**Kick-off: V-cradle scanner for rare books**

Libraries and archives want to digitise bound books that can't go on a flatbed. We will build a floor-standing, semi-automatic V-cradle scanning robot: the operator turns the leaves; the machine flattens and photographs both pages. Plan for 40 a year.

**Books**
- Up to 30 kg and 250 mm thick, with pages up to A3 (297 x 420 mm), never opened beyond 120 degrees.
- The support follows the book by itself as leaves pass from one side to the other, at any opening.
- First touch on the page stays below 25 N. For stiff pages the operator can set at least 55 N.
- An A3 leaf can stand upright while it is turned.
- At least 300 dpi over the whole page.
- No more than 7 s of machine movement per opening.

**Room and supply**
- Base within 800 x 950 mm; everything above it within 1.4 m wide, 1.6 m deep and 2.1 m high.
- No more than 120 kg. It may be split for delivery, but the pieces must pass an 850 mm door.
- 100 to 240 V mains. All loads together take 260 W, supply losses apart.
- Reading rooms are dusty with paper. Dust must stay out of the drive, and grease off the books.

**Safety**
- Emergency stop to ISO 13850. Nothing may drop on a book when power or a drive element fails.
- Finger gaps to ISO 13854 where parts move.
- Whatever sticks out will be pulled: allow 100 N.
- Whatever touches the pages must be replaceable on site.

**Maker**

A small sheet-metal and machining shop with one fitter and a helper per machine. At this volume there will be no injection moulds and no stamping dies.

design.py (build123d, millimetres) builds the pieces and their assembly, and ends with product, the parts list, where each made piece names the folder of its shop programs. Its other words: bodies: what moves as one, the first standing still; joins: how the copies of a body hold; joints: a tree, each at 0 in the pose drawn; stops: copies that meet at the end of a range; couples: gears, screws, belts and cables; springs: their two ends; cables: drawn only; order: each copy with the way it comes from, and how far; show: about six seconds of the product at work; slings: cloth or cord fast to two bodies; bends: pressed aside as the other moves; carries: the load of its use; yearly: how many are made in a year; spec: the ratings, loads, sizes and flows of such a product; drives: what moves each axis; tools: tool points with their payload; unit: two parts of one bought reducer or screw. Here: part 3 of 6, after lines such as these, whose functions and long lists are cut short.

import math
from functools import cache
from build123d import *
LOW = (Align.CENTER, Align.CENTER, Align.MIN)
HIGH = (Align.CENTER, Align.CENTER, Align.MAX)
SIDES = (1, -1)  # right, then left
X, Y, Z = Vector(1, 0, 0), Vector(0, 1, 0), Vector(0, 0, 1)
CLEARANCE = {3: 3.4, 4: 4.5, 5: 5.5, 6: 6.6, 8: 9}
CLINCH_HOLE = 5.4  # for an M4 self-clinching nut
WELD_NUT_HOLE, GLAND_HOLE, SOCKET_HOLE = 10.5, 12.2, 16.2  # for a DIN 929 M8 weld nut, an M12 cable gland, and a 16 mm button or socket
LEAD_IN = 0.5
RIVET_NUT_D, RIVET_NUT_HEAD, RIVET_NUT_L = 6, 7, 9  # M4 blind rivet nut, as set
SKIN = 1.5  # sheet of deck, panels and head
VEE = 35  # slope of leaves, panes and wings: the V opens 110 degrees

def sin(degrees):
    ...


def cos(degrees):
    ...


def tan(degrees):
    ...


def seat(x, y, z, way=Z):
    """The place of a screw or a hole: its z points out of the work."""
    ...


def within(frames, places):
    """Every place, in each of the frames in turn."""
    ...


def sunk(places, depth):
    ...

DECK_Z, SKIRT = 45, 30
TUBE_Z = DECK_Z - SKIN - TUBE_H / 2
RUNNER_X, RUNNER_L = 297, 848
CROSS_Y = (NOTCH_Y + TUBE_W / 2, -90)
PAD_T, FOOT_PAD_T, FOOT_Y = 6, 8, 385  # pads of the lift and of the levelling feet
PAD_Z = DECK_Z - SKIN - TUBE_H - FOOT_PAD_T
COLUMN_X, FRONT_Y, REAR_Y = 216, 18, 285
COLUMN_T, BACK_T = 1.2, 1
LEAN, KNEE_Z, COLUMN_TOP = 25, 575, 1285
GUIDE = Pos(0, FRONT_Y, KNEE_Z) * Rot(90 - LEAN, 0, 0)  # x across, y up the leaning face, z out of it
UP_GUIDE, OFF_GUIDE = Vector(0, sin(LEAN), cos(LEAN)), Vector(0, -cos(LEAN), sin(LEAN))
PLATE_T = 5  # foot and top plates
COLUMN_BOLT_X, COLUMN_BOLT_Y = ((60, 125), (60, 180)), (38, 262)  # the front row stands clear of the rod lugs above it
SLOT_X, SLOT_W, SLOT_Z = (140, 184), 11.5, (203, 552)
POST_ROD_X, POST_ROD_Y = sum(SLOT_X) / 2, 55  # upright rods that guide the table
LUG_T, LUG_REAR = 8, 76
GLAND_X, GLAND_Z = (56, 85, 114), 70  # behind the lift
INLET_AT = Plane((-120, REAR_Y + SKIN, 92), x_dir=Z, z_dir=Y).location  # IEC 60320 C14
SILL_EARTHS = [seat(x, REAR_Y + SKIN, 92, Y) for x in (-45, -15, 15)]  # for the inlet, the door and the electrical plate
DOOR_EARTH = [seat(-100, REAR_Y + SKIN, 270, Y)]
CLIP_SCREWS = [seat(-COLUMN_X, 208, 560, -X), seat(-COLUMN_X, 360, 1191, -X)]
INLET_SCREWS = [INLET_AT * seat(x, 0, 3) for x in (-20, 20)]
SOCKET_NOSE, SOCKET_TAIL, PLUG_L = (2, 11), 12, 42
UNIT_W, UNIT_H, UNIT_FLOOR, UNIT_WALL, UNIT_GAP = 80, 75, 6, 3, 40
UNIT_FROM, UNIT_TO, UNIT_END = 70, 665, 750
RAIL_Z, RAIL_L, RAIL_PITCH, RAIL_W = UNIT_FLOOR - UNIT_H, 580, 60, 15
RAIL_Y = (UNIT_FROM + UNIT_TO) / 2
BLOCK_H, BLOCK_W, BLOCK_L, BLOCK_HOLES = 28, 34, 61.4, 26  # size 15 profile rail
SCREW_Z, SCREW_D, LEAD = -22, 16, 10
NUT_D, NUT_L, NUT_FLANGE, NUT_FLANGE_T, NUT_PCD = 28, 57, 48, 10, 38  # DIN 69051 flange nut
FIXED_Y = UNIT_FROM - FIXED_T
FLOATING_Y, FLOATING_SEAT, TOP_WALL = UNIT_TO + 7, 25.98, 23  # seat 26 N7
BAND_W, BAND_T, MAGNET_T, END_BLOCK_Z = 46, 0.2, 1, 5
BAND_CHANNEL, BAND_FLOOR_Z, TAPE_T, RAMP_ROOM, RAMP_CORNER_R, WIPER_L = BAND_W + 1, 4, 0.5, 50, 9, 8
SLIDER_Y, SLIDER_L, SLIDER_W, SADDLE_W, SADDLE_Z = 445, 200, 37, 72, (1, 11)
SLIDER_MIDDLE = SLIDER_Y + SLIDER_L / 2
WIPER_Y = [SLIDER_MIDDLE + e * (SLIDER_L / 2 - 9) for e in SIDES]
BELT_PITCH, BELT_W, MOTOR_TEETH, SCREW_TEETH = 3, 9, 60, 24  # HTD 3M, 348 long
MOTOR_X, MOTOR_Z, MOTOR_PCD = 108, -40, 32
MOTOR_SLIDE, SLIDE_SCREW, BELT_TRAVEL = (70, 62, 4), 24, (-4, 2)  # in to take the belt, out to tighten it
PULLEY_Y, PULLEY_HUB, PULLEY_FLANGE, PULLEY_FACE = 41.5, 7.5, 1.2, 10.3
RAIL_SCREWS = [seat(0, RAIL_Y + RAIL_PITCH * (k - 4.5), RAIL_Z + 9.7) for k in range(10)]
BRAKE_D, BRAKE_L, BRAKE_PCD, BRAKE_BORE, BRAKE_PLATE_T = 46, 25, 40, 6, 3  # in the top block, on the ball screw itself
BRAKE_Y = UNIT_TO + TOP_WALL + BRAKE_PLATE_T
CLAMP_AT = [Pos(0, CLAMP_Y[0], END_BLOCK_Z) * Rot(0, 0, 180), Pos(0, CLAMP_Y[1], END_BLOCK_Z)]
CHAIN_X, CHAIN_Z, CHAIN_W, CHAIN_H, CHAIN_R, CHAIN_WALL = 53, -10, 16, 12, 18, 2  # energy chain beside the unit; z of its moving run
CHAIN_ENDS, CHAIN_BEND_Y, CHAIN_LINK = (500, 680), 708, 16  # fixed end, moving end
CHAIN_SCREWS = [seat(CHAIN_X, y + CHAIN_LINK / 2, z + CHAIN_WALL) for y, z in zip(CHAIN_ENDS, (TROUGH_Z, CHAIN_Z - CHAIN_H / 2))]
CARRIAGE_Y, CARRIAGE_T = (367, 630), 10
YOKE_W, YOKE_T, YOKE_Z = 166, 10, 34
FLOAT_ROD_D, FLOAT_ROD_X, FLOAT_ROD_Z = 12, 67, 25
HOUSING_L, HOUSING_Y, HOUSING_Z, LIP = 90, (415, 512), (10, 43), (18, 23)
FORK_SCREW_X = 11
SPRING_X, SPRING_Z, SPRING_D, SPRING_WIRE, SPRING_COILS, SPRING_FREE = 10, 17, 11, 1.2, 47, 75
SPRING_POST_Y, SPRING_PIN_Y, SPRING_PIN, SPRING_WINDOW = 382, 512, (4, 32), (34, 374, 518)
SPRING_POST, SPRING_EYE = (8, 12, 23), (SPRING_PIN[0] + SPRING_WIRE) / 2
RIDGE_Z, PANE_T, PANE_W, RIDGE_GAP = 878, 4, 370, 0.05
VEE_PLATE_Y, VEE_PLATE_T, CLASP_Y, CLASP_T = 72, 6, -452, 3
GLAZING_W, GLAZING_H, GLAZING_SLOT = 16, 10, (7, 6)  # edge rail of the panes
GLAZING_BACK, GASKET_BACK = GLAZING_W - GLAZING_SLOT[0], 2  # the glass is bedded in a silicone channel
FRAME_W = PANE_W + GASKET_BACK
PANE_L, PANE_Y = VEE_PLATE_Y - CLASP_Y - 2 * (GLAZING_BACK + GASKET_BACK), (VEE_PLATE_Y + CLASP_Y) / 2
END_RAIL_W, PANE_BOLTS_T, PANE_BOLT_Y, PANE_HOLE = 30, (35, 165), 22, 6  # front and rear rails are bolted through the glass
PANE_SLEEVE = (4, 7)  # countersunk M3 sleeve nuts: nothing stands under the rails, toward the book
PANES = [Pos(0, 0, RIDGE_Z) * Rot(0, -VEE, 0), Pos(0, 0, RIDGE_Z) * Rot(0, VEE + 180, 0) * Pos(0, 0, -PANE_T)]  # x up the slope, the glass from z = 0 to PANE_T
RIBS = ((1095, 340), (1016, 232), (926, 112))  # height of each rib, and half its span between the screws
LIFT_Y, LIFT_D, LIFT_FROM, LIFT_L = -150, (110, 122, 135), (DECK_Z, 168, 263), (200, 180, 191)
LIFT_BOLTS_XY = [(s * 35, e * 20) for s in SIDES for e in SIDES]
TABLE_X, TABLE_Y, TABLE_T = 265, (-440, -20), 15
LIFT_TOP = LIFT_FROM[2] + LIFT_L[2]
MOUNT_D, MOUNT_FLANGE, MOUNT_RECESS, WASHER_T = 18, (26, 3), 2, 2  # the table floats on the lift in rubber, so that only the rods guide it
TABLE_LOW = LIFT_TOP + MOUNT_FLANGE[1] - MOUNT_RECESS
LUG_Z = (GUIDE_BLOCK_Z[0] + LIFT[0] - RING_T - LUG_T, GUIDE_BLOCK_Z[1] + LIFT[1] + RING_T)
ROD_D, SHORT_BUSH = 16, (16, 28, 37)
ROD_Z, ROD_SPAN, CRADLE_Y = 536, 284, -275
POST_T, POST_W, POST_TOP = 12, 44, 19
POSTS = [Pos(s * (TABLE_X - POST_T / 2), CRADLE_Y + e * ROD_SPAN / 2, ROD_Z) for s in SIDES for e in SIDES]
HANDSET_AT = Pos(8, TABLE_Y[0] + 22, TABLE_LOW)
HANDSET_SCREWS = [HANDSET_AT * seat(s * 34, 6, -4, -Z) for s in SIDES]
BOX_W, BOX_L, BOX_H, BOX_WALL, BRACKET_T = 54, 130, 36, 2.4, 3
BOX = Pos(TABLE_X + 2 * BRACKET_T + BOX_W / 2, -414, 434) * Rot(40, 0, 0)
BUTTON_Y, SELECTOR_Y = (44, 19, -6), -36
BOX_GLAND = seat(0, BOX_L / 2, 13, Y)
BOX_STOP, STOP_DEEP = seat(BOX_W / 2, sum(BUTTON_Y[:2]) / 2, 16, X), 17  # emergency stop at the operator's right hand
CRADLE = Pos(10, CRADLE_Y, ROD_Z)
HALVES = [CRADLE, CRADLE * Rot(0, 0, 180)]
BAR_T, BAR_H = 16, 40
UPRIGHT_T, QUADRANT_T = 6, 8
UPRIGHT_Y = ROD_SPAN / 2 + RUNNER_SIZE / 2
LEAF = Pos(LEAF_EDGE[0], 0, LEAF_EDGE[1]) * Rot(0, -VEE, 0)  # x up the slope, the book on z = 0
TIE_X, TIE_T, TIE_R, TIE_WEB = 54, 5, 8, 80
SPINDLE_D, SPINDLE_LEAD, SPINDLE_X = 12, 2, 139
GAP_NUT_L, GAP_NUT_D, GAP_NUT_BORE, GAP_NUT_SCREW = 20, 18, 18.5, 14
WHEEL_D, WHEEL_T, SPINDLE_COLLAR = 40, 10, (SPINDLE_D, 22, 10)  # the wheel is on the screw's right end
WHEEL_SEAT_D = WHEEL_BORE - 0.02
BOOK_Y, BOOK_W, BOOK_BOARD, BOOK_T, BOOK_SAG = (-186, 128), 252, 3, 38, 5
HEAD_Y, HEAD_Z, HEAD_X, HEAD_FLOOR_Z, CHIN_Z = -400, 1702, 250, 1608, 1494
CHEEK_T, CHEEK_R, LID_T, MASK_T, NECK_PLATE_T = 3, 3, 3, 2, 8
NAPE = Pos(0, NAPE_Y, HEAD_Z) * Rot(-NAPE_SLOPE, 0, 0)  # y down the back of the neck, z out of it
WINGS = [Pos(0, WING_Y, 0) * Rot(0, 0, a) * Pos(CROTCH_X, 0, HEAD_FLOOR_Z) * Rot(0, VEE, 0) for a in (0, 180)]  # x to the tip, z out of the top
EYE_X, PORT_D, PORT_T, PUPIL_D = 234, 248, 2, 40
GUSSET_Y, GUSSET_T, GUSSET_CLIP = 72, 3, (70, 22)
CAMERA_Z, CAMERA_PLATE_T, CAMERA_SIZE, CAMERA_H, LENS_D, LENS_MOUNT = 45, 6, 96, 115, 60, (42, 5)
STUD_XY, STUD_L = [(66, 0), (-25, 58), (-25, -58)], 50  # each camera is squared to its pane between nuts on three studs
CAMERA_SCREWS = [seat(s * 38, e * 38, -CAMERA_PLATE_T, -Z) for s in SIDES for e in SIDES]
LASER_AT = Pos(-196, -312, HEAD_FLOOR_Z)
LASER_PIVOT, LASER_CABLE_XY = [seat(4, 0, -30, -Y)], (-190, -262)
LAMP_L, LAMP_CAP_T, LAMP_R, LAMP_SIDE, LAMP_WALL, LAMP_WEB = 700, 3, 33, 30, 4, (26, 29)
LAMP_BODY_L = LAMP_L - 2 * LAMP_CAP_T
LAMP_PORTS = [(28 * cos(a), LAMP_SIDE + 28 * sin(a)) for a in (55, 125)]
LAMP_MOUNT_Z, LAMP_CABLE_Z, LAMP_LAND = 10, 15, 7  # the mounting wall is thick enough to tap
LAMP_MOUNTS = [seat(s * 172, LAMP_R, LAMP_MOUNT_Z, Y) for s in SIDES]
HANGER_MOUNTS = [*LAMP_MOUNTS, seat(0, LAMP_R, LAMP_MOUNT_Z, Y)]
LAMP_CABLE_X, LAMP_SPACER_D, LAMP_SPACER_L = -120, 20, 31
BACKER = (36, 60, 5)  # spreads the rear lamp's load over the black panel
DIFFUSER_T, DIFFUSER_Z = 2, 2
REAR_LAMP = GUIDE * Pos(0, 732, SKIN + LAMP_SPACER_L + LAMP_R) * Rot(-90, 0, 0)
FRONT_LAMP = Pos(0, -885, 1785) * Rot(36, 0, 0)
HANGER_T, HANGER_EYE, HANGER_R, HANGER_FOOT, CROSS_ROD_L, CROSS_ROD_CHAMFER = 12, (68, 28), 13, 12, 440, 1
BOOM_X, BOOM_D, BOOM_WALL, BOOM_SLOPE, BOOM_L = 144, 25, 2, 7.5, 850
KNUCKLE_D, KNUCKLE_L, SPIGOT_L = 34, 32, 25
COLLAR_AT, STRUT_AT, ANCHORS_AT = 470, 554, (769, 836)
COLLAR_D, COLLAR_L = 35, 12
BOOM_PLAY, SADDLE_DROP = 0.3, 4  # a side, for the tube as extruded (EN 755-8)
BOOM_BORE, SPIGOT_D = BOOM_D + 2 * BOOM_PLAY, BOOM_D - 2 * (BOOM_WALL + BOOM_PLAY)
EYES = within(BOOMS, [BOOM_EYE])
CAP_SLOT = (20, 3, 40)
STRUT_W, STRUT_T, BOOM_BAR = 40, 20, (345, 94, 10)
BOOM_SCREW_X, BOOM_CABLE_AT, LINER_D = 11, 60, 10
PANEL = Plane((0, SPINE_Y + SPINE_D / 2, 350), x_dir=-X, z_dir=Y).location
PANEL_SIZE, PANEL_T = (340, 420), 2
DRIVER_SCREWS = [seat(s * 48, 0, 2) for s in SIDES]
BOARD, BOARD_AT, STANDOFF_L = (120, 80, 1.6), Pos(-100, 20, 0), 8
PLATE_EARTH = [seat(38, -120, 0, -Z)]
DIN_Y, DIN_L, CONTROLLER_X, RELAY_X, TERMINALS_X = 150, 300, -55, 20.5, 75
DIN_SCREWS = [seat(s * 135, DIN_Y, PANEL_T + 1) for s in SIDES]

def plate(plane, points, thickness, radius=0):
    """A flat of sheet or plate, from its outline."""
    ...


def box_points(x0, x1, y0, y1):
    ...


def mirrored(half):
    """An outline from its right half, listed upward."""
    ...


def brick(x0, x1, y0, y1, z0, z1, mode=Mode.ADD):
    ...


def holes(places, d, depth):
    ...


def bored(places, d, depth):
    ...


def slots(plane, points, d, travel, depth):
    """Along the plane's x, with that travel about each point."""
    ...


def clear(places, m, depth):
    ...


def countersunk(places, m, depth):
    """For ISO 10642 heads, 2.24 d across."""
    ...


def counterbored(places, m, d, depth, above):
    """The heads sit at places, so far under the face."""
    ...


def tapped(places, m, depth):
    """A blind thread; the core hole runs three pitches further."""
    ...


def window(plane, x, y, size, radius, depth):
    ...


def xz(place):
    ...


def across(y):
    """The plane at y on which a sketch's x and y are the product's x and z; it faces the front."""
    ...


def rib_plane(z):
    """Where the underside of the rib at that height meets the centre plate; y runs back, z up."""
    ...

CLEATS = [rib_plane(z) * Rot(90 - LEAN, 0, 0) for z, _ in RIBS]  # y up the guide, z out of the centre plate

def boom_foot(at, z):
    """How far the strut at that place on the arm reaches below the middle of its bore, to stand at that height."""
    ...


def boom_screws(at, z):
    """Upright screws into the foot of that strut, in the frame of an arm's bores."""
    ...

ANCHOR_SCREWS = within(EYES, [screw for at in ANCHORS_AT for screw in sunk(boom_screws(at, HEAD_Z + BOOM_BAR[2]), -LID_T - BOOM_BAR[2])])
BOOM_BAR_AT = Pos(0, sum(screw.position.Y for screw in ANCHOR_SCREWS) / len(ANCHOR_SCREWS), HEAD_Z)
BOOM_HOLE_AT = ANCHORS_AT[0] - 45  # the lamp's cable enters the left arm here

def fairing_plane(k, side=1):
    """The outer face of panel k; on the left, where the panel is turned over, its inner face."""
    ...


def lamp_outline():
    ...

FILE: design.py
def make_lamp_cap():
    with BuildPart() as cap:
        with BuildSketch(Plane.YZ):
            add(lamp_outline())
        extrude(amount=LAMP_CAP_T / 2, both=True)
        clear([seat(LAMP_CAP_T / 2, y, z, X) for y, z in LAMP_PORTS], 3, LAMP_CAP_T)
        slots(Plane.YZ.offset(-LAMP_CAP_T / 2), [(0, CAP_SLOT[2])], CAP_SLOT[1], CAP_SLOT[0] - CAP_SLOT[1], LAMP_CAP_T)  # vents the room behind the web
    return cap.part


def make_diffuser():
    with BuildPart() as strip:
        Box(LAMP_BODY_L - 1, 2 * (LAMP_R - LAMP_WALL) + 3.4, DIFFUSER_T, align=LOW)
    return strip.part


def make_lamp_spacer():
    with BuildPart() as spacer:
        Cylinder(LAMP_SPACER_D / 2, LAMP_SPACER_L, align=LOW)
        chamfer(spacer.edges(), 0.5)
        clear([seat(0, 0, LAMP_SPACER_L)], 5, LAMP_SPACER_L)
    return spacer.part


def make_lamp_backer():
    w, length, t = BACKER
    with BuildPart() as backer:
        plate(Plane.XY, box_points(-w / 2, w / 2, -length / 2, length / 2), t, 4)
        clear([seat(0, 0, t)], 5, t)
    return backer.part


def make_hanger():
    (y, z), r, foot = HANGER_EYE, HANGER_R, HANGER_FOOT
    with BuildPart() as hanger:
        with BuildSketch(Plane.YZ):
            Polygon((LAMP_R, 2), (LAMP_R + foot, 2), (LAMP_R + foot, 20), (y - r, 20), (y, z), (y, z + r), (y - r, z + r), (LAMP_R, LAMP_SIDE), align=None)
            with Locations((y, z)):
                Circle(r)
        extrude(amount=HANGER_T / 2, both=True)
        bored([seat(HANGER_T / 2, y, z, X)], ROD_D + 0.05, HANGER_T)
        clear([seat(0, LAMP_R + foot, LAMP_MOUNT_Z, Y)], 5, foot)
        holes([seat(0, y, z + r)], 5, r)
    return hanger.part


def make_cross_rod():
    with BuildPart() as rod:
        Cylinder(ROD_D / 2, CROSS_ROD_L)
        chamfer(rod.edges().filter_by(GeomType.CIRCLE), CROSS_ROD_CHAMFER)
    return rod.part


def make_knuckle():
    with BuildPart() as knuckle:
        Cylinder(KNUCKLE_D / 2, KNUCKLE_L)
        with Locations((0, 0, KNUCKLE_L / 2)):
            Cylinder(SPIGOT_D / 2, SPIGOT_L, align=LOW)
        chamfer(knuckle.edges().group_by(Axis.Z)[0], 2)
        chamfer(knuckle.edges().group_by(Axis.Z)[-1], 1)
        holes([seat(KNUCKLE_D / 2, 0, 0, X)], ROD_D + 0.05, KNUCKLE_D)  # the cross rod's chamfer leads it in
        holes([seat(0, 0, -KNUCKLE_L / 2, -Z)], 6, KNUCKLE_L / 2)
    return knuckle.part


def make_boom():
    with BuildPart() as boom:
        with BuildSketch(across(KNUCKLE_L / 2)):
            Circle(BOOM_D / 2)
            Circle(BOOM_D / 2 - BOOM_WALL, mode=Mode.SUBTRACT)
        extrude(amount=BOOM_L, dir=Y)
        holes([seat(0, y, -BOOM_D / 2, -Z) for y in (BOOM_CABLE_AT, BOOM_HOLE_AT)], LINER_D, BOOM_D / 2)  # the lamp's cable
    return boom.part


def boom_post(at, z, width, eye):
    """It stands on a level face at that height, and ends in a saddle or in an eye round the arm."""
    foot = Pos(0, 0, -boom_foot(at, z)) * Rot(BOOM_SLOPE, 0, 0)
    with BuildPart() as post:
        with BuildSketch(Plane.XZ):
            Polygon(*box_points(-width / 2, width / 2, foot.position.Z - STRUT_T, 0 if eye else -SADDLE_DROP), align=None)
            if eye:
                Circle(width / 2)
        extrude(amount=STRUT_T / 2, both=True)
        split(bisect_by=Plane(foot))
        holes([seat(0, STRUT_T / 2, 0, Y)], BOOM_BORE, STRUT_T)
        tapped(within([Pos(0, -at, 0)], boom_screws(at, z)), 5, 9 if eye else 11)
        if eye:
            holes([seat(0, 0, width / 2)], 5, width / 2)
    return post.part


def make_strut():
    return boom_post(STRUT_AT, HEAD_Z, STRUT_W, False)


def make_front_anchor():
    return boom_post(ANCHORS_AT[0], HEAD_Z + BOOM_BAR[2], COLLAR_D, True)


def make_rear_anchor():
    return boom_post(ANCHORS_AT[1], HEAD_Z + BOOM_BAR[2], COLLAR_D, True)


def make_boom_bar():
    length, width, t = BOOM_BAR
    with BuildPart() as bar:
        plate(Plane.XY, box_points(-length / 2, length / 2, -width / 2, width / 2), t, 3)
        window(Plane.XY, 0, 0, (2 * BOOM_X - 50, width - 30), 10, t)
        clear(within([BOOM_BAR_AT.inverse()], sunk(ANCHOR_SCREWS, LID_T)), 5, t)
    return bar.part


# ================================================================ standard parts
HEADS = {"ISO4762": {3: (5.5, 3), 4: (7, 4), 5: (8.5, 5), 6: (10, 6), 8: (13, 8)}, "ISO7380": {3: (5.7, 1.65), 4: (7.6, 2.2), 5: (9.5, 2.75), 6: (10.5, 3.3), 8: (14, 4.4)}}
NUTS = {3: (5.5, 2.4), 4: (7, 3.2), 5: (8, 4.7)}
BEARINGS = {"6001": (12, 17.1, 28, 8), "6000": (10, 15.1, 26, 8)}  # bore, over the inner ring, outside, width
CLIP_D, CLIP_T, CLIP_REACH = 4.5, 1.2, 11
SLEEVE_SOCKET = (2.5, 1.2)  # across flats, deep


def rod(d, z0, z1, at=(0, 0), mode=Mode.ADD):
    with Locations((*at, min(z0, z1))):
        Cylinder(d / 2, abs(z1 - z0), align=LOW, mode=mode)


def hexagon(across_flats, z0, z1, mode=Mode.ADD):
    with BuildSketch(Plane.XY.offset(z0)) as section:
        RegularPolygon(across_flats / 2, 6, major_radius=False)
    extrude(section.sketch, amount=z1 - z0, mode=mode)


def sleeve(bore, d, length):
    with BuildPart() as ring:
        rod(d, 0, length)
        rod(bore, 0, length, mode=Mode.SUBTRACT)
    return ring.part


def thread_of(size):
    """Diameter and length from a name such as ISO4762 M4x12."""
    d, length = size.split()[1].lstrip("M").split("x")
    return float(d), float(length)


@cache
def make_screw(size):
    standard, (m, length) = size.split()[0], thread_of(size)
    with BuildPart() as screw:
        rod(m, -length, 0)
        top, key = 0, m / 2
        if standard == "ISO10642":
            Cone(m / 2, 1.12 * m, 0.62 * m, align=HIGH)
        elif standard == "ISO4762":
            (d, top), key = HEADS[standard][m], 0.78 * m
            rod(d, 0, top)
        elif standard != "ISO4026":
            (d, top), key = HEADS[standard][m] if standard in HEADS else (5.5, 2.4), 0.62 * m
            with BuildSketch(Plane.XZ):
                with BuildLine():
                    Polyline((0.38 * m, top), (0, top), (0, 0), (d / 2, 0), (d / 2, 0.15 * top))
                    RadiusArc((0.38 * m, top), (d / 2, 0.15 * top), 0.55 * d)
                make_face()
            revolve(axis=Axis.Z)
        hexagon(key, top - 0.4 * m, top, Mode.SUBTRACT)
    return screw.part


def make_nut(m):
    with BuildPart() as nut:
        hexagon(NUTS[m][0], 0, NUTS[m][1])
        rod(m, 0, NUTS[m][1], mode=Mode.SUBTRACT)
    return nut.part


def make_clinch_nut():
    with BuildPart() as nut:
        rod(7.9, 0, 2)
        rod(CLINCH_HOLE, -0.9, 0)
        rod(4, -0.9, 2, mode=Mode.SUBTRACT)
    return nut.part


def make_weld_nut():
    with BuildPart() as nut:
        hexagon(14, 0, 6.5)
        rod(WELD_NUT_HOLE - 0.1, -0.9, 0)
        rod(8, -0.9, 6.5, mode=Mode.SUBTRACT)
    return nut.part


def make_rivet_nut():
    with BuildPart() as nut:
        rod(RIVET_NUT_D, -RIVET_NUT_L, 0)
        Cone(RIVET_NUT_D / 2, RIVET_NUT_HEAD / 2, (RIVET_NUT_HEAD - RIVET_NUT_D) / 2, align=HIGH)
        rod(4, -RIVET_NUT_L, 0, mode=Mode.SUBTRACT)
        rod(4.7, 4.5 - RIVET_NUT_L, 0, mode=Mode.SUBTRACT)
    return nut.part


def make_sleeve_nut():
    """M3, with the head of an ISO 10642 screw."""
    (d, length), m = PANE_SLEEVE, 3
    with BuildPart() as nut:
        rod(d, -length, 0)
        Cone(m / 2, 1.12 * m, 0.62 * m, align=HIGH)
        rod(m, -length, -SLEEVE_SOCKET[1], mode=Mode.SUBTRACT)
        hexagon(SLEEVE_SOCKET[0], -SLEEVE_SOCKET[1], 0, Mode.SUBTRACT)
    return nut.part


def make_stud():
    with BuildPart() as stud:
        rod(5, 0, STUD_L)
    return stud.part


def make_gland():
    with BuildPart() as gland:
        rod(16.7, 7, 21)
        fillet(gland.edges().group_by(Axis.Z)[-1], 3)
        hexagon(15, 0, 5)
        rod(12, -8, 7)
        rod(7, -8, 21, mode=Mode.SUBTRACT)
    return gland.part


def make_standoff():
    return sleeve(3, 4.2, STANDOFF_L)


def make_dowel(d, length):
    with BuildPart() as pin:
        rod(d, 0, length)
        chamfer(pin.edges().filter_by(GeomType.CIRCLE), d / 12)
    return pin.part


def make_lift_mount():
    shank = TABLE_T - MOUNT_RECESS
    with BuildPart() as mount:
        rod(MOUNT_D, -shank, 0)
        rod(MOUNT_FLANGE[0], -shank - MOUNT_FLANGE[1], -shank)
        rod(8.2, -shank - MOUNT_FLANGE[1], 0, mode=Mode.SUBTRACT)
    return mount.part


def make_inner_ring(number):
    bore, over, _, width = BEARINGS[number]
    return sleeve(bore, over, width)


def make_outer_ring(number):
    _, over, outside, width = BEARINGS[number]
    return sleeve(over + 0.2, outside, width)


def make_ball_bush(size):
    bore, d, length = size
    with BuildPart() as bush:
        add(sleeve(bore + 0.04, d - 0.03, length))  # a slip fit in an H7 bore, with retaining compound
        chamfer([e for e in bush.edges().filter_by(GeomType.CIRCLE) if e.radius > d / 2 - 0.1], 0.4)
    return bush.part


def make_shaft(d, length, m=0):
    """Hardened and ground to h6, with tapped ends if m is given."""
    with BuildPart() as shaft:
        rod(d, 0, length)
        chamfer(shaft.edges().filter_by(GeomType.CIRCLE), 0.5)
        if m:
            tapped([seat(0, 0, 0, -Z), seat(0, 0, length)], m, 12)
    return shaft.part


def make_foot():
    with BuildPart() as foot:
        rod(25, 0, 5)
        chamfer(foot.edges().group_by(Axis.Z)[-1], 2)
        hexagon(13, 5, PAD_Z - 0.5)  # a spanner reaches it under the skirt
        rod(8, PAD_Z - 0.5, PAD_Z + 24.5)
    return foot.part


def make_p_clip():
    """About its screw; the cable runs along y."""
    r = CLIP_D / 2 + CLIP_T
    with BuildPart() as clip:
        with BuildSketch(Plane.XZ):
            Polygon(*box_points(0, CLIP_REACH, 0, 2 * CLIP_T), align=None)
            with Locations((CLIP_REACH, r)):
                Circle(r)
                Circle(CLIP_D / 2, mode=Mode.SUBTRACT)
        extrude(amount=5, both=True)
        rod(10, 0, 2 * CLIP_T)
        rod(4.4, 0, 2 * CLIP_T, mode=Mode.SUBTRACT)
    return clip.part


def make_grommet(hole, bore, sheet):
    with BuildPart() as grommet:
        rod(hole + 3, -sheet - 1.5, -sheet)
        rod(hole, -sheet, 0)
        rod(hole + 3, 0, 1.5)
        rod(bore, -sheet - 1.5, 1.5, mode=Mode.SUBTRACT)
    return grommet.part


def make_liner(length, hole=LINER_D, bore=7.5):
    """A rubber bush that is pushed into a cable's hole."""
    with BuildPart() as liner:
        rod(hole + 0.3, -length, 0)
        rod(hole + 3, 0, 1.5)
        rod(bore, -length, 1.5, mode=Mode.SUBTRACT)
    return liner.part


def make_circlip():
    with BuildPart() as clip:
        rod(13.2, 0, 1, (0, 0.4))
        rod(9.6, 0, 1, mode=Mode.SUBTRACT)
        brick(-0.6, 0.6, -8, 0, 0, 1, Mode.SUBTRACT)
    return clip.part


def stop_ring(shaft, d, length):
    """Rubber, 3 % under the size of its shaft."""
    return sleeve(0.97 * shaft, d, length)


def make_collar(bore, d, length, play=0.05):
    with BuildPart() as collar:
        add(sleeve(bore + play, d, length))
        chamfer([e for e in collar.edges().filter_by(GeomType.CIRCLE) if e.radius > bore / 2 + 1], 1)
        holes([seat(0, -d / 2, length / 2, -Y)], 5, d / 2)
    return collar.part


# ================================================================ platen drive, as bought
BALL_SCREW_AT = GUIDE * Pos(0, 0, SCREW_Z) * Rot(-90, 0, 0)  # z up the guide, y into the column
MOTOR_AT = GUIDE * Pos(MOTOR_X, FIXED_Y + MOTOR_SLIDE[2], MOTOR_Z) * Rot(90, 0, 0)  # z along the shaft, from the motor's face
BRAKE_AT = BALL_SCREW_AT * Pos(0, 0, BRAKE_Y) * Rot(0, 0, 180)
MOTOR_D, MOTOR_L, ENCODER_D, ENCODER_L = 42, (41.5, 67), 26, 12
BRAKE_DISC, BRAKE_HUB, KEY = (33, 4), (10.5, 8), (2, 8)  # key DIN 6885 A 2 x 2 x 8
KEY_SEAT = Plane((0, BRAKE_BORE / 2 - 1.2, KEY[1] / 2), x_dir=Z, z_dir=Y).location
FLOATING_W, FLOATING_ROOM = 8, 1.5  # bearing 6000; the screw has this room on each side of it
SHOULDER_Y, LOCK_NUT_L, CIRCLIP_Y = FIXED_Y + 16, 8, FLOATING_Y + FLOATING_W + FLOATING_ROOM
PULLEYS = [GUIDE * Pos(x, PULLEY_Y, z) * Rot(90, 0, 0) for x, z in ((MOTOR_X, MOTOR_Z), (0, SCREW_Z))]
MOTOR_HOLES = [seat(MOTOR_PCD / 2 * cos(a), MOTOR_PCD / 2 * sin(a), 0) for a in (45, 135, 225, 315)]
RAIL_BLOCK_HOLES = [seat(s * BLOCK_HOLES / 2, e * BLOCK_HOLES / 2, BLOCK_H) for s in SIDES for e in SIDES]
PULLEY_BORES, PULLEY_HUBS, SHAFT_FLAT = (8, 10), (22, 18), 1
PULLEY_SIDES = (X, -X)  # each hub has a set screw on the shaft's flat and a second at a right angle
PULLEY_SCREWS = [at * screw for at, bore, side in zip(PULLEYS, PULLEY_BORES, PULLEY_SIDES)
                 for screw in (seat(0, bore / 2 - SHAFT_FLAT + 5, PULLEY_HUB / 2, Y), seat(side.X * (bore / 2 + 5), 0, PULLEY_HUB / 2, side))]


def rail_section(play):
    w = RAIL_W / 2 + play
    return mirrored([(w, -play), (w, 7), (w - 1.8, 8.5), (w - 1.8, 10), (w, 11.5), (w, RAIL_W + play)])


def make_rail():
    with BuildPart() as rail:
        plate(Plane((0, RAIL_Y + RAIL_L / 2, RAIL_Z), x_dir=X, z_dir=-Y), rail_section(0), RAIL_L)
        counterbored(RAIL_SCREWS, 4, 7.5, 9.7, RAIL_W - 9.7)
    return rail.part


def make_rail_block():
    with BuildPart() as block:
        with BuildSketch(Plane.XZ):
            Polygon(*box_points(-BLOCK_W / 2, BLOCK_W / 2, 4.3, BLOCK_H), align=None)
            Polygon(*rail_section(0.05), align=None, mode=Mode.SUBTRACT)
        extrude(amount=BLOCK_L / 2, both=True)
        holes(RAIL_BLOCK_HOLES, 4, 6)
    return block.part


def make_ball_screw():
    tip = PULLEY_Y - PULLEY_HUB - 2 * PULLEY_FLANGE - PULLEY_FACE
    with BuildPart() as screw:
        rod(SCREW_D, SHOULDER_Y, FLOATING_Y - FLOATING_ROOM)  # the ball thread, at its major diameter
        rod(12, FIXED_Y - LOCK_NUT_L, SHOULDER_Y)
        rod(10, tip, CIRCLIP_Y)
        rod(9.6, CIRCLIP_Y, CIRCLIP_Y + 1.1)
        rod(10, CIRCLIP_Y + 1.1, CIRCLIP_Y + 3)
        rod(BRAKE_BORE, CIRCLIP_Y + 3, BRAKE_Y + BRAKE_L + ENCODER_L - 2)
        chamfer(screw.edges().group_by(Axis.Z)[-1], LEAD_IN)
        brick(-5, 5, -5, SHAFT_FLAT - 5, tip, PULLEY_Y, Mode.SUBTRACT)
        slots(Plane(Pos(0, 0, BRAKE_Y) * Rot(0, 0, 180) * KEY_SEAT), [(0, 0)], KEY[0], KEY[1] - KEY[0], KEY[0])
    return screw.part


def make_brake_key():
    with BuildPart() as key:
        with BuildSketch():
            SlotOverall(KEY[1], KEY[0])
        extrude(amount=KEY[0])
        chamfer(key.faces().sort_by(Axis.Z)[0].edges() + key.faces().sort_by(Axis.Z)[-1].edges(), 0.2)
    return key.part


def make_ball_nut():
    with BuildPart() as nut:
        rod(NUT_FLANGE, -NUT_FLANGE_T, 0)
        brick(-NUT_FLANGE, NUT_FLANGE, -20, 20, -NUT_FLANGE_T, 0, Mode.INTERSECT)
        with PolarLocations(NUT_PCD / 2, 4, 45):
            Hole(CLEARANCE[5] / 2)
        rod(NUT_D - 0.02, 0, NUT_L - NUT_FLANGE_T)
        chamfer(nut.edges().group_by(Axis.Z)[-1], 0.8)
        rod(SCREW_D + 0.1, -NUT_FLANGE_T, NUT_L, mode=Mode.SUBTRACT)
    return nut.part


def make_lock_nut():
    with BuildPart() as nut:
        hexagon(18, 1, LOCK_NUT_L)
        rod(16.5, 0, 1)
        rod(12, 0, LOCK_NUT_L, mode=Mode.SUBTRACT)
    return nut.part


def make_gear_motor():
    gear, can = MOTOR_L
    with BuildPart() as motor:
        rod(MOTOR_D, -gear, 0)
        rod(MOTOR_D - 1, -gear - can, -gear)
        rod(25, 0, 2.5)
        rod(8.06, -15, 2.5, mode=Mode.SUBTRACT)
        holes(MOTOR_HOLES, 4, 8)
    return motor.part


def make_motor_shaft():
    with BuildPart() as shaft:
        rod(8, -14.9, 24.5)
        brick(-4, 4, 4 - SHAFT_FLAT, 4, 6, 24.5, Mode.SUBTRACT)
    return shaft.part


def make_brake():
    """Coil body and armature, on three sleeves."""
    screws = [(BRAKE_PCD / 2 * cos(a), BRAKE_PCD / 2 * sin(a)) for a in (90, 210, 330)]
    with BuildPart() as brake:
        rod(BRAKE_D, BRAKE_DISC[1] + 0.1, BRAKE_L)
        chamfer(brake.edges().group_by(Axis.Z)[-1], 0.2)
        rod(BRAKE_HUB[0] + 1, 0, BRAKE_L, mode=Mode.SUBTRACT)
        for screw in screws:
            rod(5, 0, BRAKE_DISC[1] + 1, screw)
            rod(3.2, 0, BRAKE_L, screw, Mode.SUBTRACT)
    return brake.part


def make_brake_rotor():
    with BuildPart() as rotor:
        rod(BRAKE_DISC[0], 0, BRAKE_DISC[1])
        rod(BRAKE_HUB[0], 0, BRAKE_HUB[1])
        rod(BRAKE_BORE + 0.02, 0, BRAKE_HUB[1], mode=Mode.SUBTRACT)
        brick(-KEY[0] / 2, KEY[0] / 2, 0, BRAKE_BORE / 2 + 1, 0, BRAKE_HUB[1], Mode.SUBTRACT)
    return rotor.part


def make_encoder():
    with BuildPart() as encoder:
        rod(ENCODER_D, BRAKE_L, BRAKE_L + ENCODER_L)
        chamfer(encoder.edges().group_by(Axis.Z)[-1], 1)
        rod(BRAKE_BORE + 0.1, BRAKE_L, BRAKE_L + ENCODER_L, mode=Mode.SUBTRACT)
    return encoder.part


def tooth_radius(teeth):
    return teeth * BELT_PITCH / (2 * math.pi) - 0.38


def hub_screws(hub, side):
    return [seat(*(way * hub / 2 + Z * PULLEY_HUB / 2), way) for way in (Y, side)]


def make_pulley(teeth, bore, hub, side, flanged):
    """Only the small one has flanges, so that the large one slides into the belt."""
    r, face = tooth_radius(teeth), PULLEY_HUB + PULLEY_FLANGE
    with BuildPart() as pulley:
        with BuildSketch(Plane.XY.offset(face)):
            Circle(r)
            with PolarLocations(r - 0.3, teeth):
                Circle(0.92, mode=Mode.SUBTRACT)
        extrude(amount=PULLEY_FACE)
        rod(hub, 0, face)
        for z in (PULLEY_HUB, face + PULLEY_FACE) if flanged else ():
            rod(2 * r + 4, z, z + PULLEY_FLANGE)
        rod(bore + 0.02, 0, face + PULLEY_FACE + PULLEY_FLANGE, mode=Mode.SUBTRACT)
        holes(hub_screws(hub, side), 4, hub / 2)
    return pulley.part


def make_belt():
    """Round the screw's pulley at the origin and the motor's along x; its teeth are left out."""
    span, small, large = math.hypot(MOTOR_X, MOTOR_Z - SCREW_Z), tooth_radius(SCREW_TEETH), tooth_radius(MOTOR_TEETH)
    a = math.degrees(math.asin((large - small) / span))
    with BuildPart() as belt:
        with BuildSketch():
            for out, mode in ((1.2, Mode.ADD), (0.01, Mode.SUBTRACT)):
                r1, r2 = small + out, large + out
                (x1, y1), (x2, y2) = (-r1 * sin(a), r1 * cos(a)), (span - r2 * sin(a), r2 * cos(a))
                with BuildLine():
                    Line((x1, y1), (x2, y2))
                    ThreePointArc((x2, y2), (span + r2, 0), (x2, -y2))
                    Line((x2, -y2), (x1, -y1))
                    ThreePointArc((x1, -y1), (-r1, 0), (x1, y1))
                make_face(mode=mode)
        extrude(amount=BELT_W / 2, both=True)
    return belt.part

def make_cover_band():
    """It lies on the magnet strips, and the slider lifts it between its two wipers as it passes."""
    down, up, top = WIPER_Y[0] - WIPER_L / 2 - SLIDER_MIDDLE, SLIDER_L / 2 - RAMP_ROOM + RAMP_CORNER_R + 2, BAND_FLOOR_Z + TAPE_T
    line = [(UNIT_FROM, 0), (SLIDER_MIDDLE - down, 0), (SLIDER_MIDDLE - up, top), (SLIDER_MIDDLE + up, top), (SLIDER_MIDDLE + down, 0), (UNIT_TO, 0)]
    with BuildPart() as band:
        plate(Plane.YZ.offset(-BAND_W / 2), [*line, *[(y, z + BAND_T) for y, z in reversed(line)]], BAND_W)
    return band.part


def make_strip(w, length, t):
    with BuildPart() as strip:
        Box(w, length, t, align=LOW)
    return strip.part


def make_energy_chain():
    """Side links and crossbars; the end links are open, and screwed down through their floors."""
    (fixed, moving), middle = CHAIN_ENDS, CHAIN_Z - CHAIN_R
    with BuildPart() as chain:
        for inset, mode in ((0, Mode.ADD), (CHAIN_WALL, Mode.SUBTRACT)):
            h = CHAIN_H / 2 - inset
            with BuildSketch(Plane.YZ) as side:
                with Locations((CHAIN_BEND_Y, middle)):
                    Circle(CHAIN_R + h)
                    Circle(CHAIN_R - h, mode=Mode.SUBTRACT)
                    Rectangle(4 * CHAIN_R, 4 * CHAIN_R, align=(Align.MIN, Align.CENTER), mode=Mode.INTERSECT)
                for y, z in ((fixed, middle - CHAIN_R), (moving, CHAIN_Z)):
                    Polygon(*box_points(y, CHAIN_BEND_Y, z - h, z + h), align=None)
            extrude(side.sketch, amount=CHAIN_W / 2 - inset, both=True, mode=mode)
        w = CHAIN_W / 2 - CHAIN_WALL
        for y, z in ((fixed, middle - CHAIN_R), (moving, CHAIN_Z)):
            brick(-w, w, y, y + CHAIN_LINK, z, z + CHAIN_H / 2, Mode.SUBTRACT)
            for link in range(y + 3 * CHAIN_LINK // 2, CHAIN_BEND_Y - CHAIN_LINK // 2, CHAIN_LINK):
                brick(-w, w, link, link + CHAIN_LINK / 2, z - CHAIN_H / 2, z + CHAIN_H / 2, Mode.SUBTRACT)
        with Locations(*[Pos(0, CHAIN_BEND_Y, middle) * Rot(a, 0, 0) * Pos(0, CHAIN_R, 0) for a in (-75, -25, 25, 75)]):
            Box(2 * w, 2 * CHAIN_H, CHAIN_LINK / 2, mode=Mode.SUBTRACT)
        clear(within([Pos(-CHAIN_X, 0, 0)], CHAIN_SCREWS), 3, CHAIN_WALL)
    return chain.part


def make_limit_switch():
    with BuildPart() as switch:
        rod(8, (BLOCK_W - UNIT_W) / 2 + 2, 24)
        hexagon(13, 0, 4)
    return switch.part


def make_fork_sensor():
    with BuildPart() as fork:
        brick(-14, 14, -4, 4, 0, 3)
        for s in SIDES:
            brick(s * 2.5, s * 7, -4, 4, 3, 9)
        clear([seat(s * FORK_SCREW_X, 0, 3) for s in SIDES], 3, 3)
    return fork.part


PANE_HOLES = [seat(t, e * (VEE_PLATE_Y - PANE_Y - PANE_BOLT_Y), PANE_T) for e in SIDES for t in PANE_BOLTS_T]


def make_pane():
    """Its ridge edge is mitred for bonding, and blunted where it meets the gutter; y = 0 is its middle."""
    with BuildPart() as pane:
        plate(across(PANE_L / 2), [(RIDGE_GAP + 0.5 * tan(VEE), 0.5), (1, 0), (PANE_W, 0), (PANE_W, PANE_T), (RIDGE_GAP + PANE_T * tan(VEE), PANE_T)], PANE_L)
        fillet(pane.edges().filter_by(Axis.Z).group_by(Axis.X)[-1], 10)
        holes(PANE_HOLES, PANE_HOLE, PANE_T)  # drilled before it is toughened
    return pane.part


def make_gasket(start, end, width=GLAZING_W, bolts=()):
    """A length of silicone channel that fills the slot of an edge rail."""
    lip = (GLAZING_SLOT[1] - PANE_T) / 2
    with BuildPart() as gasket:
        brick(start, end, -width, -GLAZING_BACK, -lip, PANE_T + lip)
        brick(start, end, -width, -GLAZING_BACK - GASKET_BACK, 0, PANE_T, Mode.SUBTRACT)
        if bolts:
            clear(bolts, PANE_SLEEVE[0], GLAZING_H)
    return gasket.part


# ================================================================ lifting column and spine screw, as bought
def lift_tube(k, bore):
    """Stage k: a round with eight flats, which keep the stages from turning in each other."""
    with BuildSketch(Plane.XY.offset(LIFT_FROM[k])) as section:
        for d, mode in ((LIFT_D[k], Mode.ADD), (bore, Mode.SUBTRACT)):
            with BuildSketch(mode=Mode.PRIVATE) as outline:
                Circle(d / 2)
                RegularPolygon(d / 2 - 1.5, 8, major_radius=False, rotation=22.5, mode=Mode.INTERSECT)
            add(outline.sketch, mode=mode)
    return section.sketch


def make_lift_base():
    with BuildPart() as base:
        extrude(lift_tube(0, LIFT_D[0] - 4), amount=LIFT_L[0])
        rod(LIFT_D[0] - 3.5, DECK_Z, DECK_Z + 17)
        holes([seat(x, y, DECK_Z, -Z) for x, y in LIFT_BOLTS_XY], 8, 15)
    return base.part


def make_lift_motor():
    """Worm gear, motor with its Hall sensor, and the inner screw."""
    floor = DECK_Z + 17
    with BuildPart() as motor:
        rod(60, floor, floor + 26)
        rod(34, floor, floor + 120, (0, 34))
        rod(14, floor, DECK_Z + LIFT_L[0] - 1)
    return motor.part


def make_lift_stage():
    with BuildPart() as stage:
        extrude(lift_tube(1, LIFT_D[0] + 0.2), amount=LIFT_L[1])
    return stage.part


def make_lift_screw():
    """The hollow screw of the middle stage."""
    with BuildPart() as screw:
        rod(24, LIFT_FROM[1] + 24, LIFT_FROM[1] + LIFT_L[1] - 2)
        rod(14.1, LIFT_FROM[1], TABLE_LOW, mode=Mode.SUBTRACT)
    return screw.part


def make_lift_head():
    cap = LIFT_TOP - 5
    with BuildPart() as head:
        extrude(lift_tube(2, LIFT_D[1] + 0.2), amount=LIFT_L[2])
        rod(LIFT_D[2] - 6, cap, LIFT_TOP)
        rod(32, LIFT_FROM[2] + 32, cap)
        rod(24.1, LIFT_FROM[2], cap, mode=Mode.SUBTRACT)
        for bolt in LIFT_BOLTS_XY:
            rod(16, cap - 12, cap, bolt)
        holes([seat(x, y, LIFT_TOP) for x, y in LIFT_BOLTS_XY], 8, 15)
    return head.part


def make_handset():
    with BuildPart() as handset:
        brick(-28, 28, -22, 22, -18, 0)
        fillet(handset.edges().filter_by(Axis.Y).group_by(Axis.Z)[0], 4)
        brick(-40, 40, -2, 14, -4, 0)
        clear(within([HANDSET_AT.inverse()], HANDSET_SCREWS), 4, 4)
        with Locations(*[seat(x, -22, -9, -Y) for x in (-19.5, -6.5, 6.5, 19.5)]):  # its keys
            Cylinder(4, 1, align=LOW)
    return handset.part


def make_spindle():
    """Right-hand thread on one half, left-hand on the other, both at their major diameter; plain under the collars, and turned down for the wheel."""
    with BuildPart() as spindle:
        add(make_shaft(SPINDLE_D, 2 * SPINDLE_X))
        rod(WHEEL_SEAT_D, 2 * SPINDLE_X, 2 * SPINDLE_X + WHEEL_T)
        chamfer(spindle.edges().group_by(Axis.Z)[-1], LEAD_IN)
        tapped([seat(0, 0, 0, -Z)], 5, 12)
    return spindle.part


def make_gap_nut():
    with BuildPart() as nut:
        rod(GAP_NUT_D, 0, GAP_NUT_L)
        with BuildSketch(Plane.XY.offset(TIE_T)):
            SlotCenterToCenter(2 * GAP_NUT_SCREW - 10, GAP_NUT_D + 4, rotation=90)
        extrude(amount=5)
        clear([seat(0, e * GAP_NUT_SCREW, TIE_T + 5) for e in SIDES], 4, 5)
        rod(SPINDLE_D + 0.1, 0, GAP_NUT_L, mode=Mode.SUBTRACT)
    return nut.part


# ================================================================ electrics and optics, as bought
def make_panel_nut(m, across_flats, t):
    with BuildPart() as nut:
        hexagon(across_flats, 0, t)
        rod(m, 0, t, mode=Mode.SUBTRACT)
    return nut.part


def make_push_button():
    with BuildPart() as button:
        rod(18, 0, 2)
        rod(14, 2, 5)
        fillet(button.edges().group_by(Axis.Z)[-1], 1.5)
        rod(16, -16, 0)
        rod(13, -26, -16)
    return button.part


def make_selector():
    with BuildPart() as switch:
        rod(26, -BOX_WALL - 14.5, -BOX_WALL)
        rod(10, -BOX_WALL, 5)
        rod(6, 5, 16)
    return switch.part


def make_knob():
    with BuildPart() as knob:
        rod(28, 0.5, 9)
        brick(-4.5, 4.5, -13, 13, 9, 21)
        fillet(knob.edges().group_by(Axis.Z)[-1], 2)
        rod(18, 0.5, 6, mode=Mode.SUBTRACT)
        rod(6, 6, 16, mode=Mode.SUBTRACT)
    return knob.part


def make_stop_button():
    with BuildPart() as button:
        rod(30, 13, 27)
        fillet(button.edges().group_by(Axis.Z)[-1], 6)
        rod(20, 0, 5)
        rod(16, -12, 13)
    return button.part


def make_stop_contacts():
    with BuildPart() as block:
        rod(20, 0, 4)
        rod(18, 4, STOP_DEEP)
        rod(16, 0, 11, mode=Mode.SUBTRACT)
    return block.part


def make_socket():
    with BuildPart() as socket:
        rod(19, 0, SOCKET_NOSE[0])
        rod(16, -SOCKET_TAIL, SOCKET_NOSE[1])
        rod(12, SOCKET_NOSE[0], SOCKET_NOSE[1], mode=Mode.SUBTRACT)
        brick(-0.8, 0.8, 5, 6.5, SOCKET_NOSE[0], SOCKET_NOSE[1])  # key
    return socket.part


def make_plug():
    """On the seat of its socket."""
    with BuildPart() as plug:
        rod(19, SOCKET_NOSE[0] + 2, SOCKET_NOSE[1] + 3)
        rod(15, SOCKET_NOSE[1], PLUG_L - 9)
        rod(11, PLUG_L - 9, PLUG_L)
        rod(16, 0, SOCKET_NOSE[1], mode=Mode.SUBTRACT)
        rod(11.8, SOCKET_NOSE[0] + 1, SOCKET_NOSE[1])
        brick(-1, 1, 4.8, 6.5, 0, SOCKET_NOSE[1], Mode.SUBTRACT)
    return plug.part


def make_usb_socket():
    with BuildPart() as socket:
        rod(27, 0, 3)
        rod(22, -24, 0)
        brick(-4.25, 4.25, -4, 4, -8, 3, Mode.SUBTRACT)  # USB type B
    return socket.part


def make_inlet():
    with BuildPart() as inlet:
        plate(Plane.XY, box_points(-24.5, 24.5, -28, 28), 3, 4)
        plate(Plane.XY.offset(-24), box_points(-13.5, 13.5, -23.5, 23.5), 24, 2)
        window(Plane.XY.offset(3), 0, -13, (24.5, 16.5), 3, -16)  # takes the C13 plug
        for x, y in ((-7, -15), (7, -15), (0, -11)):
            brick(x - 1, x + 1, y - 2, y + 2, -13, 0)
        brick(-11, 11, -2.5, 5.5, 3, 3.6)  # fuse drawer
        brick(-9, 9, 9, 21, 3, 7)  # rocker
        countersunk(within([INLET_AT.inverse()], INLET_SCREWS), 3, 3)
    return inlet.part


def make_ring_terminal():
    with BuildPart() as terminal:
        rod(8, 0, 0.8)
        brick(-2, 2, 0, 10, 0, 0.8)
        brick(-2.5, 2.5, 8, 16, 0, 4.5)
        rod(4.3, 0, 0.8, mode=Mode.SUBTRACT)
    return terminal.part


def make_supply(size, pitch, m):
    """An enclosed switching supply; its terminals lie on the step at -x."""
    length, width, height = size
    with BuildPart() as supply:
        Box(*size, align=LOW)
        brick(-length / 2, 14 - length / 2, 4 - width / 2, width / 2 - 4, height - 12, height, Mode.SUBTRACT)
        with Locations((8, 0, height)):
            with GridLocations(10, 0, int(length // 14), 1):
                Box(4, width - 30, 2, mode=Mode.SUBTRACT)  # vents
        holes([seat(s * pitch[0], e * pitch[1], 0, -Z) for s in SIDES for e in SIDES], m, 6)
    return supply.part


def make_driver():
    with BuildPart() as driver:
        brick(-54, 54, -33, 33, 0, 2)
        brick(-42, 42, -33, 33, 2, 30)
        brick(-42, 42, 21, 33, 18, 30, Mode.SUBTRACT)  # its plugs stand here
        clear(DRIVER_SCREWS, 4, 2)
    return driver.part


def make_din_rail():
    """Top-hat rail 35 x 7.5, EN 60715."""
    with BuildPart() as rail:
        plate(Plane.YZ.offset(-DIN_L / 2), mirrored([(13.5, 0), (13.5, 6.5), (17.5, 6.5), (17.5, 7.5), (12.5, 7.5), (12.5, 1)]), DIN_L)
        clear([seat(screw.position.X, 0, 1) for screw in DIN_SCREWS], 4, 1)
    return rail.part


def rail_device(length, height, depth):
    """A case with a stepped front, and a foot that grips a top-hat rail."""
    with BuildPart() as device:
        plate(Plane.YZ.offset(-length / 2), mirrored([(0, 7.5), (17.5, 7.5), (17.5, 6.5), (16.8, 6.5), (16.8, 4), (height / 2, 4), (height / 2, 0.7 * depth),
                                                      (height / 4, 0.7 * depth), (height / 4, depth)]), length)
    return device.part


def make_controller():
    return rail_device(125, 90, 66)


def make_terminals():
    with BuildPart() as row:
        add(rail_device(83, 48, 44))
        with Locations((0, 0, 44)):
            with GridLocations(5.2, 14, 16, 2):
                Hole(1.75, 6)
    return row.part


def make_camera():
    with BuildPart() as camera:
        plate(Plane.XY, box_points(-CAMERA_SIZE / 2, CAMERA_SIZE / 2, -CAMERA_SIZE / 2, CAMERA_SIZE / 2), CAMERA_H, 6)
        with Locations(*[(s * CAMERA_SIZE / 2, 0, z) for s in SIDES for z in range(60, 110, 8)]):
            Box(6, CAMERA_SIZE - 24, 3, mode=Mode.SUBTRACT)  # cooling ribs
        holes(sunk(CAMERA_SCREWS, CAMERA_PLATE_T), 4, 8)
        rod(LENS_MOUNT[0], 0, LENS_MOUNT[1] + 2, mode=Mode.SUBTRACT)
    return camera.part


def make_lens():
    with BuildPart() as lens:
        rod(LENS_MOUNT[0], 0, LENS_MOUNT[1])  # M42 x 1 lens mount
        rod(LENS_D - 6, -12, 0)
        rod(LENS_D, -39, -12)
        rod(LENS_D - 14, -39, -35, mode=Mode.SUBTRACT)
    return lens.part


def make_boom_plug():
    """Its ribbed shank grips the bore of the tube."""
    with BuildPart() as plug:
        rod(BOOM_D, 0, 3)
        fillet(plug.edges().group_by(Axis.Z)[-1], 1.5)
        rod(BOOM_D - 2 * BOOM_WALL + 0.05, -10, 0)
        rod(BOOM_D - 2 * BOOM_WALL - 4, -10, 0, mode=Mode.SUBTRACT)
    return plug.part


def make_laser():
    """About its pivot screw, which enters along -z; the beam leaves along -y."""
    with BuildPart() as laser:
        plate(Plane.XY.offset(-16), box_points(-8, 8, -14, 12), 16, 2)
        with Locations(seat(0, -14, -8, -Y)):
            Cylinder(6, 12, align=LOW)
        holes([seat(0, 0, 0)], 3, 6)
    return laser.part


# ================================================================ the book that it works on
def on_leaf(t, h):
    return xz(LEAF * Pos(t, 0, h))


def make_book_cover():
    (x0, z0), (x1, z1) = on_leaf(0, 0), on_leaf(0, BOOK_BOARD)
    with BuildPart() as cover:
        with BuildSketch(across(BOOK_Y[1])):
            with BuildLine():
                board = Polyline((x0, z0), on_leaf(BOOK_W, 0), on_leaf(BOOK_W, BOOK_BOARD), (x1, z1))
                mirror(board, Plane.YZ)
                ThreePointArc((x1, z1), (0, z1 - BOOK_SAG), (-x1, z1))
                ThreePointArc((x0, z0), (0, z1 - BOOK_SAG - BOOK_BOARD), (-x0, z0))
            make_face()
        extrude(amount=BOOK_Y[1] - BOOK_Y[0], dir=-Y)
    return cover.part


def make_book_block():
    x, z = on_leaf(0, BOOK_BOARD)
    gutter, edge = (0, z + 8), on_leaf(BOOK_W - 22, 21)
    with BuildPart() as block:
        with BuildSketch(across(BOOK_Y[1] - 4)):
            with BuildLine():
                page = [Polyline((x, z), on_leaf(BOOK_W - 5, BOOK_BOARD), edge), Spline(edge, on_leaf(150, BOOK_T - 9), on_leaf(60, BOOK_T - 1), on_leaf(10, BOOK_T - 2), gutter)]
                mirror(page, Plane.YZ)
                ThreePointArc((x, z), (0, z - BOOK_SAG), (-x, z))
            make_face()
        extrude(amount=BOOK_Y[1] - BOOK_Y[0] - 8, dir=-Y)
    return block.part


# ================================================================ pieces and their places
HERE = Location()
SHEET_STEEL, STEEL, SHEET_ALLOY, ALLOY, EXTRUDED = "steel DC01", "mild steel S235", "aluminium 5052-H32", "aluminium 6061-T6", "aluminium 6063-T6"
GREY, BLACK, ANODISED, SILVER, ZINC, DARK = "#e2e3e6 paint", "#1b1b1d paint", "#1b1b1d anodised", "aluminium", "zinc steel", "blackened steel"
PLASTIC, RUBBER, GROUND, STAINLESS = "black plastic", "black rubber", "ground steel", "stainless steel"
LAMPS = [FRONT_LAMP, REAR_LAMP]
ALONG_X, ALONG_Y, TURNED = Rot(0, 90, 0), Rot(-90, 0, 0), Rot(0, 0, 180)
POST_RODS = [Pos(s * POST_ROD_X, POST_ROD_Y, 0) for s in SIDES]
ARMS = [Pos(s * POST_ROD_X, 0, 0) for s in SIDES]
LUGS = [at * Pos(0, 0, z + LUG_T / 2) * Rot(0, a, 0) for at, a in zip(POST_RODS, (0, 180)) for z in LUG_Z]
RUNNERS = within(HALVES, [Pos(0, e * ROD_SPAN / 2, 0) for e in SIDES])
FLOAT_RODS = [GUIDE * Pos(s * FLOAT_ROD_X, 0, FLOAT_ROD_Z) * ALONG_Y for s in SIDES]
CAMERAS = within(WINGS, [Pos(EYE_X, 0, CAMERA_Z)])
HANGERS = [FRONT_LAMP * Pos(mount.position.X, 0, 0) for mount in HANGER_MOUNTS]
COLLARS = within(EYES, [Pos(0, COLLAR_AT - COLLAR_L / 2, 0) * ALONG_Y])
WHEELS = [CRADLE * Pos(SPINDLE_X, 0, 0) * ALONG_X * TURNED]
SPINDLE_COLLARS = within(HALVES, [Pos(BAR_T / 2 + 0.1, 0, 0) * ALONG_X * Rot(0, 0, -90)])
BACKERS = within([REAR_LAMP], [Plane(mount.position + Y * (LAMP_SPACER_L + SKIN), x_dir=X, z_dir=Y).location for mount in LAMP_MOUNTS])
GUSSET_CLIPS = within(WINGS, [Plane((GUSSET_CLIP[0], e * GUSSET_Y, GUSSET_CLIP[1]), x_dir=Z, z_dir=-e * Y).location for e in SIDES])
GLANDS = [*[seat(x, FRONT_Y, GLAND_Z, -Y) for x in GLAND_X], BOX * BOX_GLAND]
BUTTONS = [BOX * Pos(0, y, BOX_H) for y in BUTTON_Y]
SELECTOR = BOX * Pos(0, SELECTOR_Y, BOX_H)
STOP_AT = BOX * BOX_STOP
GLASS = [Pos(0, PANE_Y, RIDGE_Z) * turn * Rot(0, -VEE, 0) for turn in (HERE, TURNED)]
PANE_BOLTS = within(GLASS, sunk(PANE_HOLES, (PANE_T - GLAZING_H) / 2))
WALL_CLIPS = [Plane(screw.position + X * COLUMN_T, x_dir=way, z_dir=X).location for screw, way in zip(CLIP_SCREWS, (Y, -OFF_GUIDE))]
EARTH_SCREWS = SILL_EARTHS + DOOR_EARTH + within([PANEL], PLATE_EARTH)
EARTH_INSIDE = [Plane(screw.position + way * t, x_dir=side, z_dir=way).location  # y along the terminal's tail
                for screw, (way, t, side) in zip(EARTH_SCREWS, [(-Y, SKIN, Z), (-Y, SKIN, X), (-Y, SKIN, X), (-Y, SKIN, -X), (Y, PANEL_T, X)])]
LAMP_GROMMET = REAR_LAMP * seat(LAMP_CABLE_X, LAMP_R + LAMP_SPACER_L, LAMP_CABLE_Z, -Y)
LASER = LASER_AT * Plane(LASER_PIVOT[0].position + Y * 2, x_dir=X, z_dir=-Y).location * Rot(0, 0, 12)  # aimed at the gutter


def inner_face(at, s):
    return at * Pos(-s * POST_T / 2, 0, 0) * Rot(0, -s * 90, 0)


MADE = {  # material, finish, places
    "Deck": (SHEET_STEEL, GREY, [HERE]),
    "Long tube": (STEEL, GREY, [Pos(s * RUNNER_X, 0, TUBE_Z) for s in SIDES]),
    "Cross tube": (STEEL, GREY, [Pos(0, y, TUBE_Z) for y in CROSS_Y]),
    "Column tube": (STEEL, GREY, [Pos(0, y, TUBE_Z) for y in COLUMN_BOLT_Y]),
    "Foot pad": (STEEL, GREY, [Pos(s * RUNNER_X, e * FOOT_Y, PAD_Z) for s in SIDES for e in SIDES]),
    "Lift pad": (STEEL, GREY, [Pos(0, LIFT_Y, DECK_Z - SKIN - PAD_T)]),
    "Column side right": (SHEET_STEEL, GREY, [HERE]),
    "Column side left": (SHEET_STEEL, GREY, [HERE]),
    "Column front": (SHEET_STEEL, GREY, [HERE]),
    "Column back": (SHEET_STEEL, GREY, [GUIDE]),
    "Front strip": (SHEET_STEEL, GREY, [HERE]),
    "Sill": (SHEET_STEEL, GREY, [HERE]),
    "Foot plate": (STEEL, GREY, [Pos(0, 0, DECK_Z)]),
    "Top plate": (STEEL, GREY, [Pos(0, 0, COLUMN_TOP - PLATE_T)]),
    "Lower spine": (STEEL, GREY, [HERE]),
    "Upper spine": (STEEL, GREY, [GUIDE]),
    "Rod lug": (STEEL, GREY, LUGS),
    "Black panel": (SHEET_ALLOY, BLACK, [GUIDE]),
    "Door": (SHEET_ALLOY, GREY, [HERE]),
    "Electrical plate": (SHEET_ALLOY, SILVER, [PANEL]),
    "Supply carrier": (SHEET_ALLOY, SILVER, [HERE]),
    "Interface board": ("FR4", "green plastic", [PANEL * BOARD_AT * Pos(0, 0, STANDOFF_L)]),
    "Guide profile": (EXTRUDED, SILVER, [GUIDE]),
    "Fixed block": (ALLOY, SILVER, [GUIDE]),
    "Top block": (ALLOY, SILVER, [GUIDE]),
    "Motor plate": (ALLOY, SILVER, [GUIDE]),
    "Motor slide": (ALLOY, SILVER, [GUIDE]),
    "Brake plate": ("stainless steel 304", STAINLESS, [GUIDE]),
    "Belt guard": ("ASA", PLASTIC, [GUIDE]),
    "Slider": (ALLOY, ANODISED, [GUIDE]),
    "Band clamp": (ALLOY, SILVER, within([GUIDE], CLAMP_AT)),
    "Chain trough": (SHEET_ALLOY, BLACK, [GUIDE]),
    "Chain bracket": (SHEET_ALLOY, ANODISED, [GUIDE]),
    "Carriage plate": (ALLOY, ANODISED, [GUIDE]),
    "Yoke": (ALLOY, ANODISED, [GUIDE * Pos(0, CARRIAGE_Y[0] - YOKE_T, 0) * TURNED, GUIDE * Pos(0, CARRIAGE_Y[1] + YOKE_T, 0)]),
    "Float housing": (ALLOY, ANODISED, [GUIDE * Pos(0, y, 0) * turn for turn in (HERE, TURNED) for y in HOUSING_Y]),
    "Centre plate": (ALLOY, ANODISED, [GUIDE]),
    "Flag": (SHEET_ALLOY, ANODISED, [GUIDE]),
    "Relief spring": ("spring steel", DARK, [GUIDE * Plane((s * SPRING_X, SPRING_POST_Y - SPRING_EYE, SPRING_Z), x_dir=Z, z_dir=Y).location for s in SIDES]),
    "Spring post": (ALLOY, ANODISED, [GUIDE * Pos(0, SPRING_POST_Y, 0)]),
    "Cleat": (ALLOY, ANODISED, CLEATS),
    "Upper rib": (ALLOY, ANODISED, [rib_plane(RIBS[0][0])]),
    "Middle rib": (ALLOY, ANODISED, [rib_plane(RIBS[1][0])]),
    "Lower rib": (ALLOY, ANODISED, [rib_plane(RIBS[2][0])]),
    "Vee plate": (ALLOY, ANODISED, [HERE]),
    "Rear rail": (EXTRUDED, ANODISED, within(PANES, [Pos(0, VEE_PLATE_Y, 0)])),
    "Front rail": (EXTRUDED, ANODISED, within(PANES, [Pos(0, CLASP_Y, PANE_T) * Rot(180, 0, 0)])),
    "Side rail": (EXTRUDED, ANODISED, within(PANES, [Pos(FRAME_W + GLAZING_BACK, VEE_PLATE_Y, 0) * Rot(0, 0, -90)])),
    "Clasp": (ALLOY, ANODISED, [HERE]),
    "Table": (ALLOY, ANODISED, [HERE]),
    "Beam": (ALLOY, ANODISED, ARMS),
    "Inner blade": (ALLOY, ANODISED, [Pos(s * SLOT_X[0], 0, 0) for s in SIDES]),
    "Outer blade": (ALLOY, ANODISED, [Pos(s * SLOT_X[1], 0, 0) for s in SIDES]),
    "Guide block": (ALLOY, ANODISED, ARMS),
    "Rod post": (ALLOY, ANODISED, POSTS),
    "Box bracket": (SHEET_ALLOY, BLACK, [BOX]),
    "Control box": ("ASA", "#e2e3e6 plastic", [BOX]),
    "Centre bar": (ALLOY, ANODISED, [CRADLE]),
    "Thumb wheel": ("brass C360", "chrome", WHEELS),
    "Runner": (ALLOY, ANODISED, RUNNERS),
    "Tie": (SHEET_ALLOY, ANODISED, HALVES),
    "Upright": (ALLOY, ANODISED, within(HALVES, [Pos(0, e * (UPRIGHT_Y + UPRIGHT_T / 2), 0) for e in SIDES])),
    "Quadrant": (ALLOY, ANODISED, within(HALVES, [Pos(0, e * (UPRIGHT_Y - QUADRANT_T / 2), 0) for e in SIDES])),
    "Leaf right": (ALLOY, BLACK, [HALVES[0] * LEAF]),
    "Leaf left": (ALLOY, BLACK, [HALVES[1] * LEAF]),
    "Neck plate": (SHEET_ALLOY, GREY, [Pos(0, 0, COLUMN_TOP)]),
    "Cheek right": (SHEET_ALLOY, GREY, [HERE]),
    "Cheek left": (SHEET_ALLOY, GREY, [HERE]),
    "Throat": (SHEET_ALLOY, GREY, [HERE]),
    "Lower fairing": (SHEET_ALLOY, GREY, [fairing_plane(0, s).location for s in SIDES]),
    "Outer fairing": (SHEET_ALLOY, GREY, [fairing_plane(1, s).location for s in SIDES]),
    "Upper fairing": (SHEET_ALLOY, GREY, [fairing_plane(2, s).location for s in SIDES]),
    "Nape cover": (SHEET_ALLOY, GREY, [NAPE]),
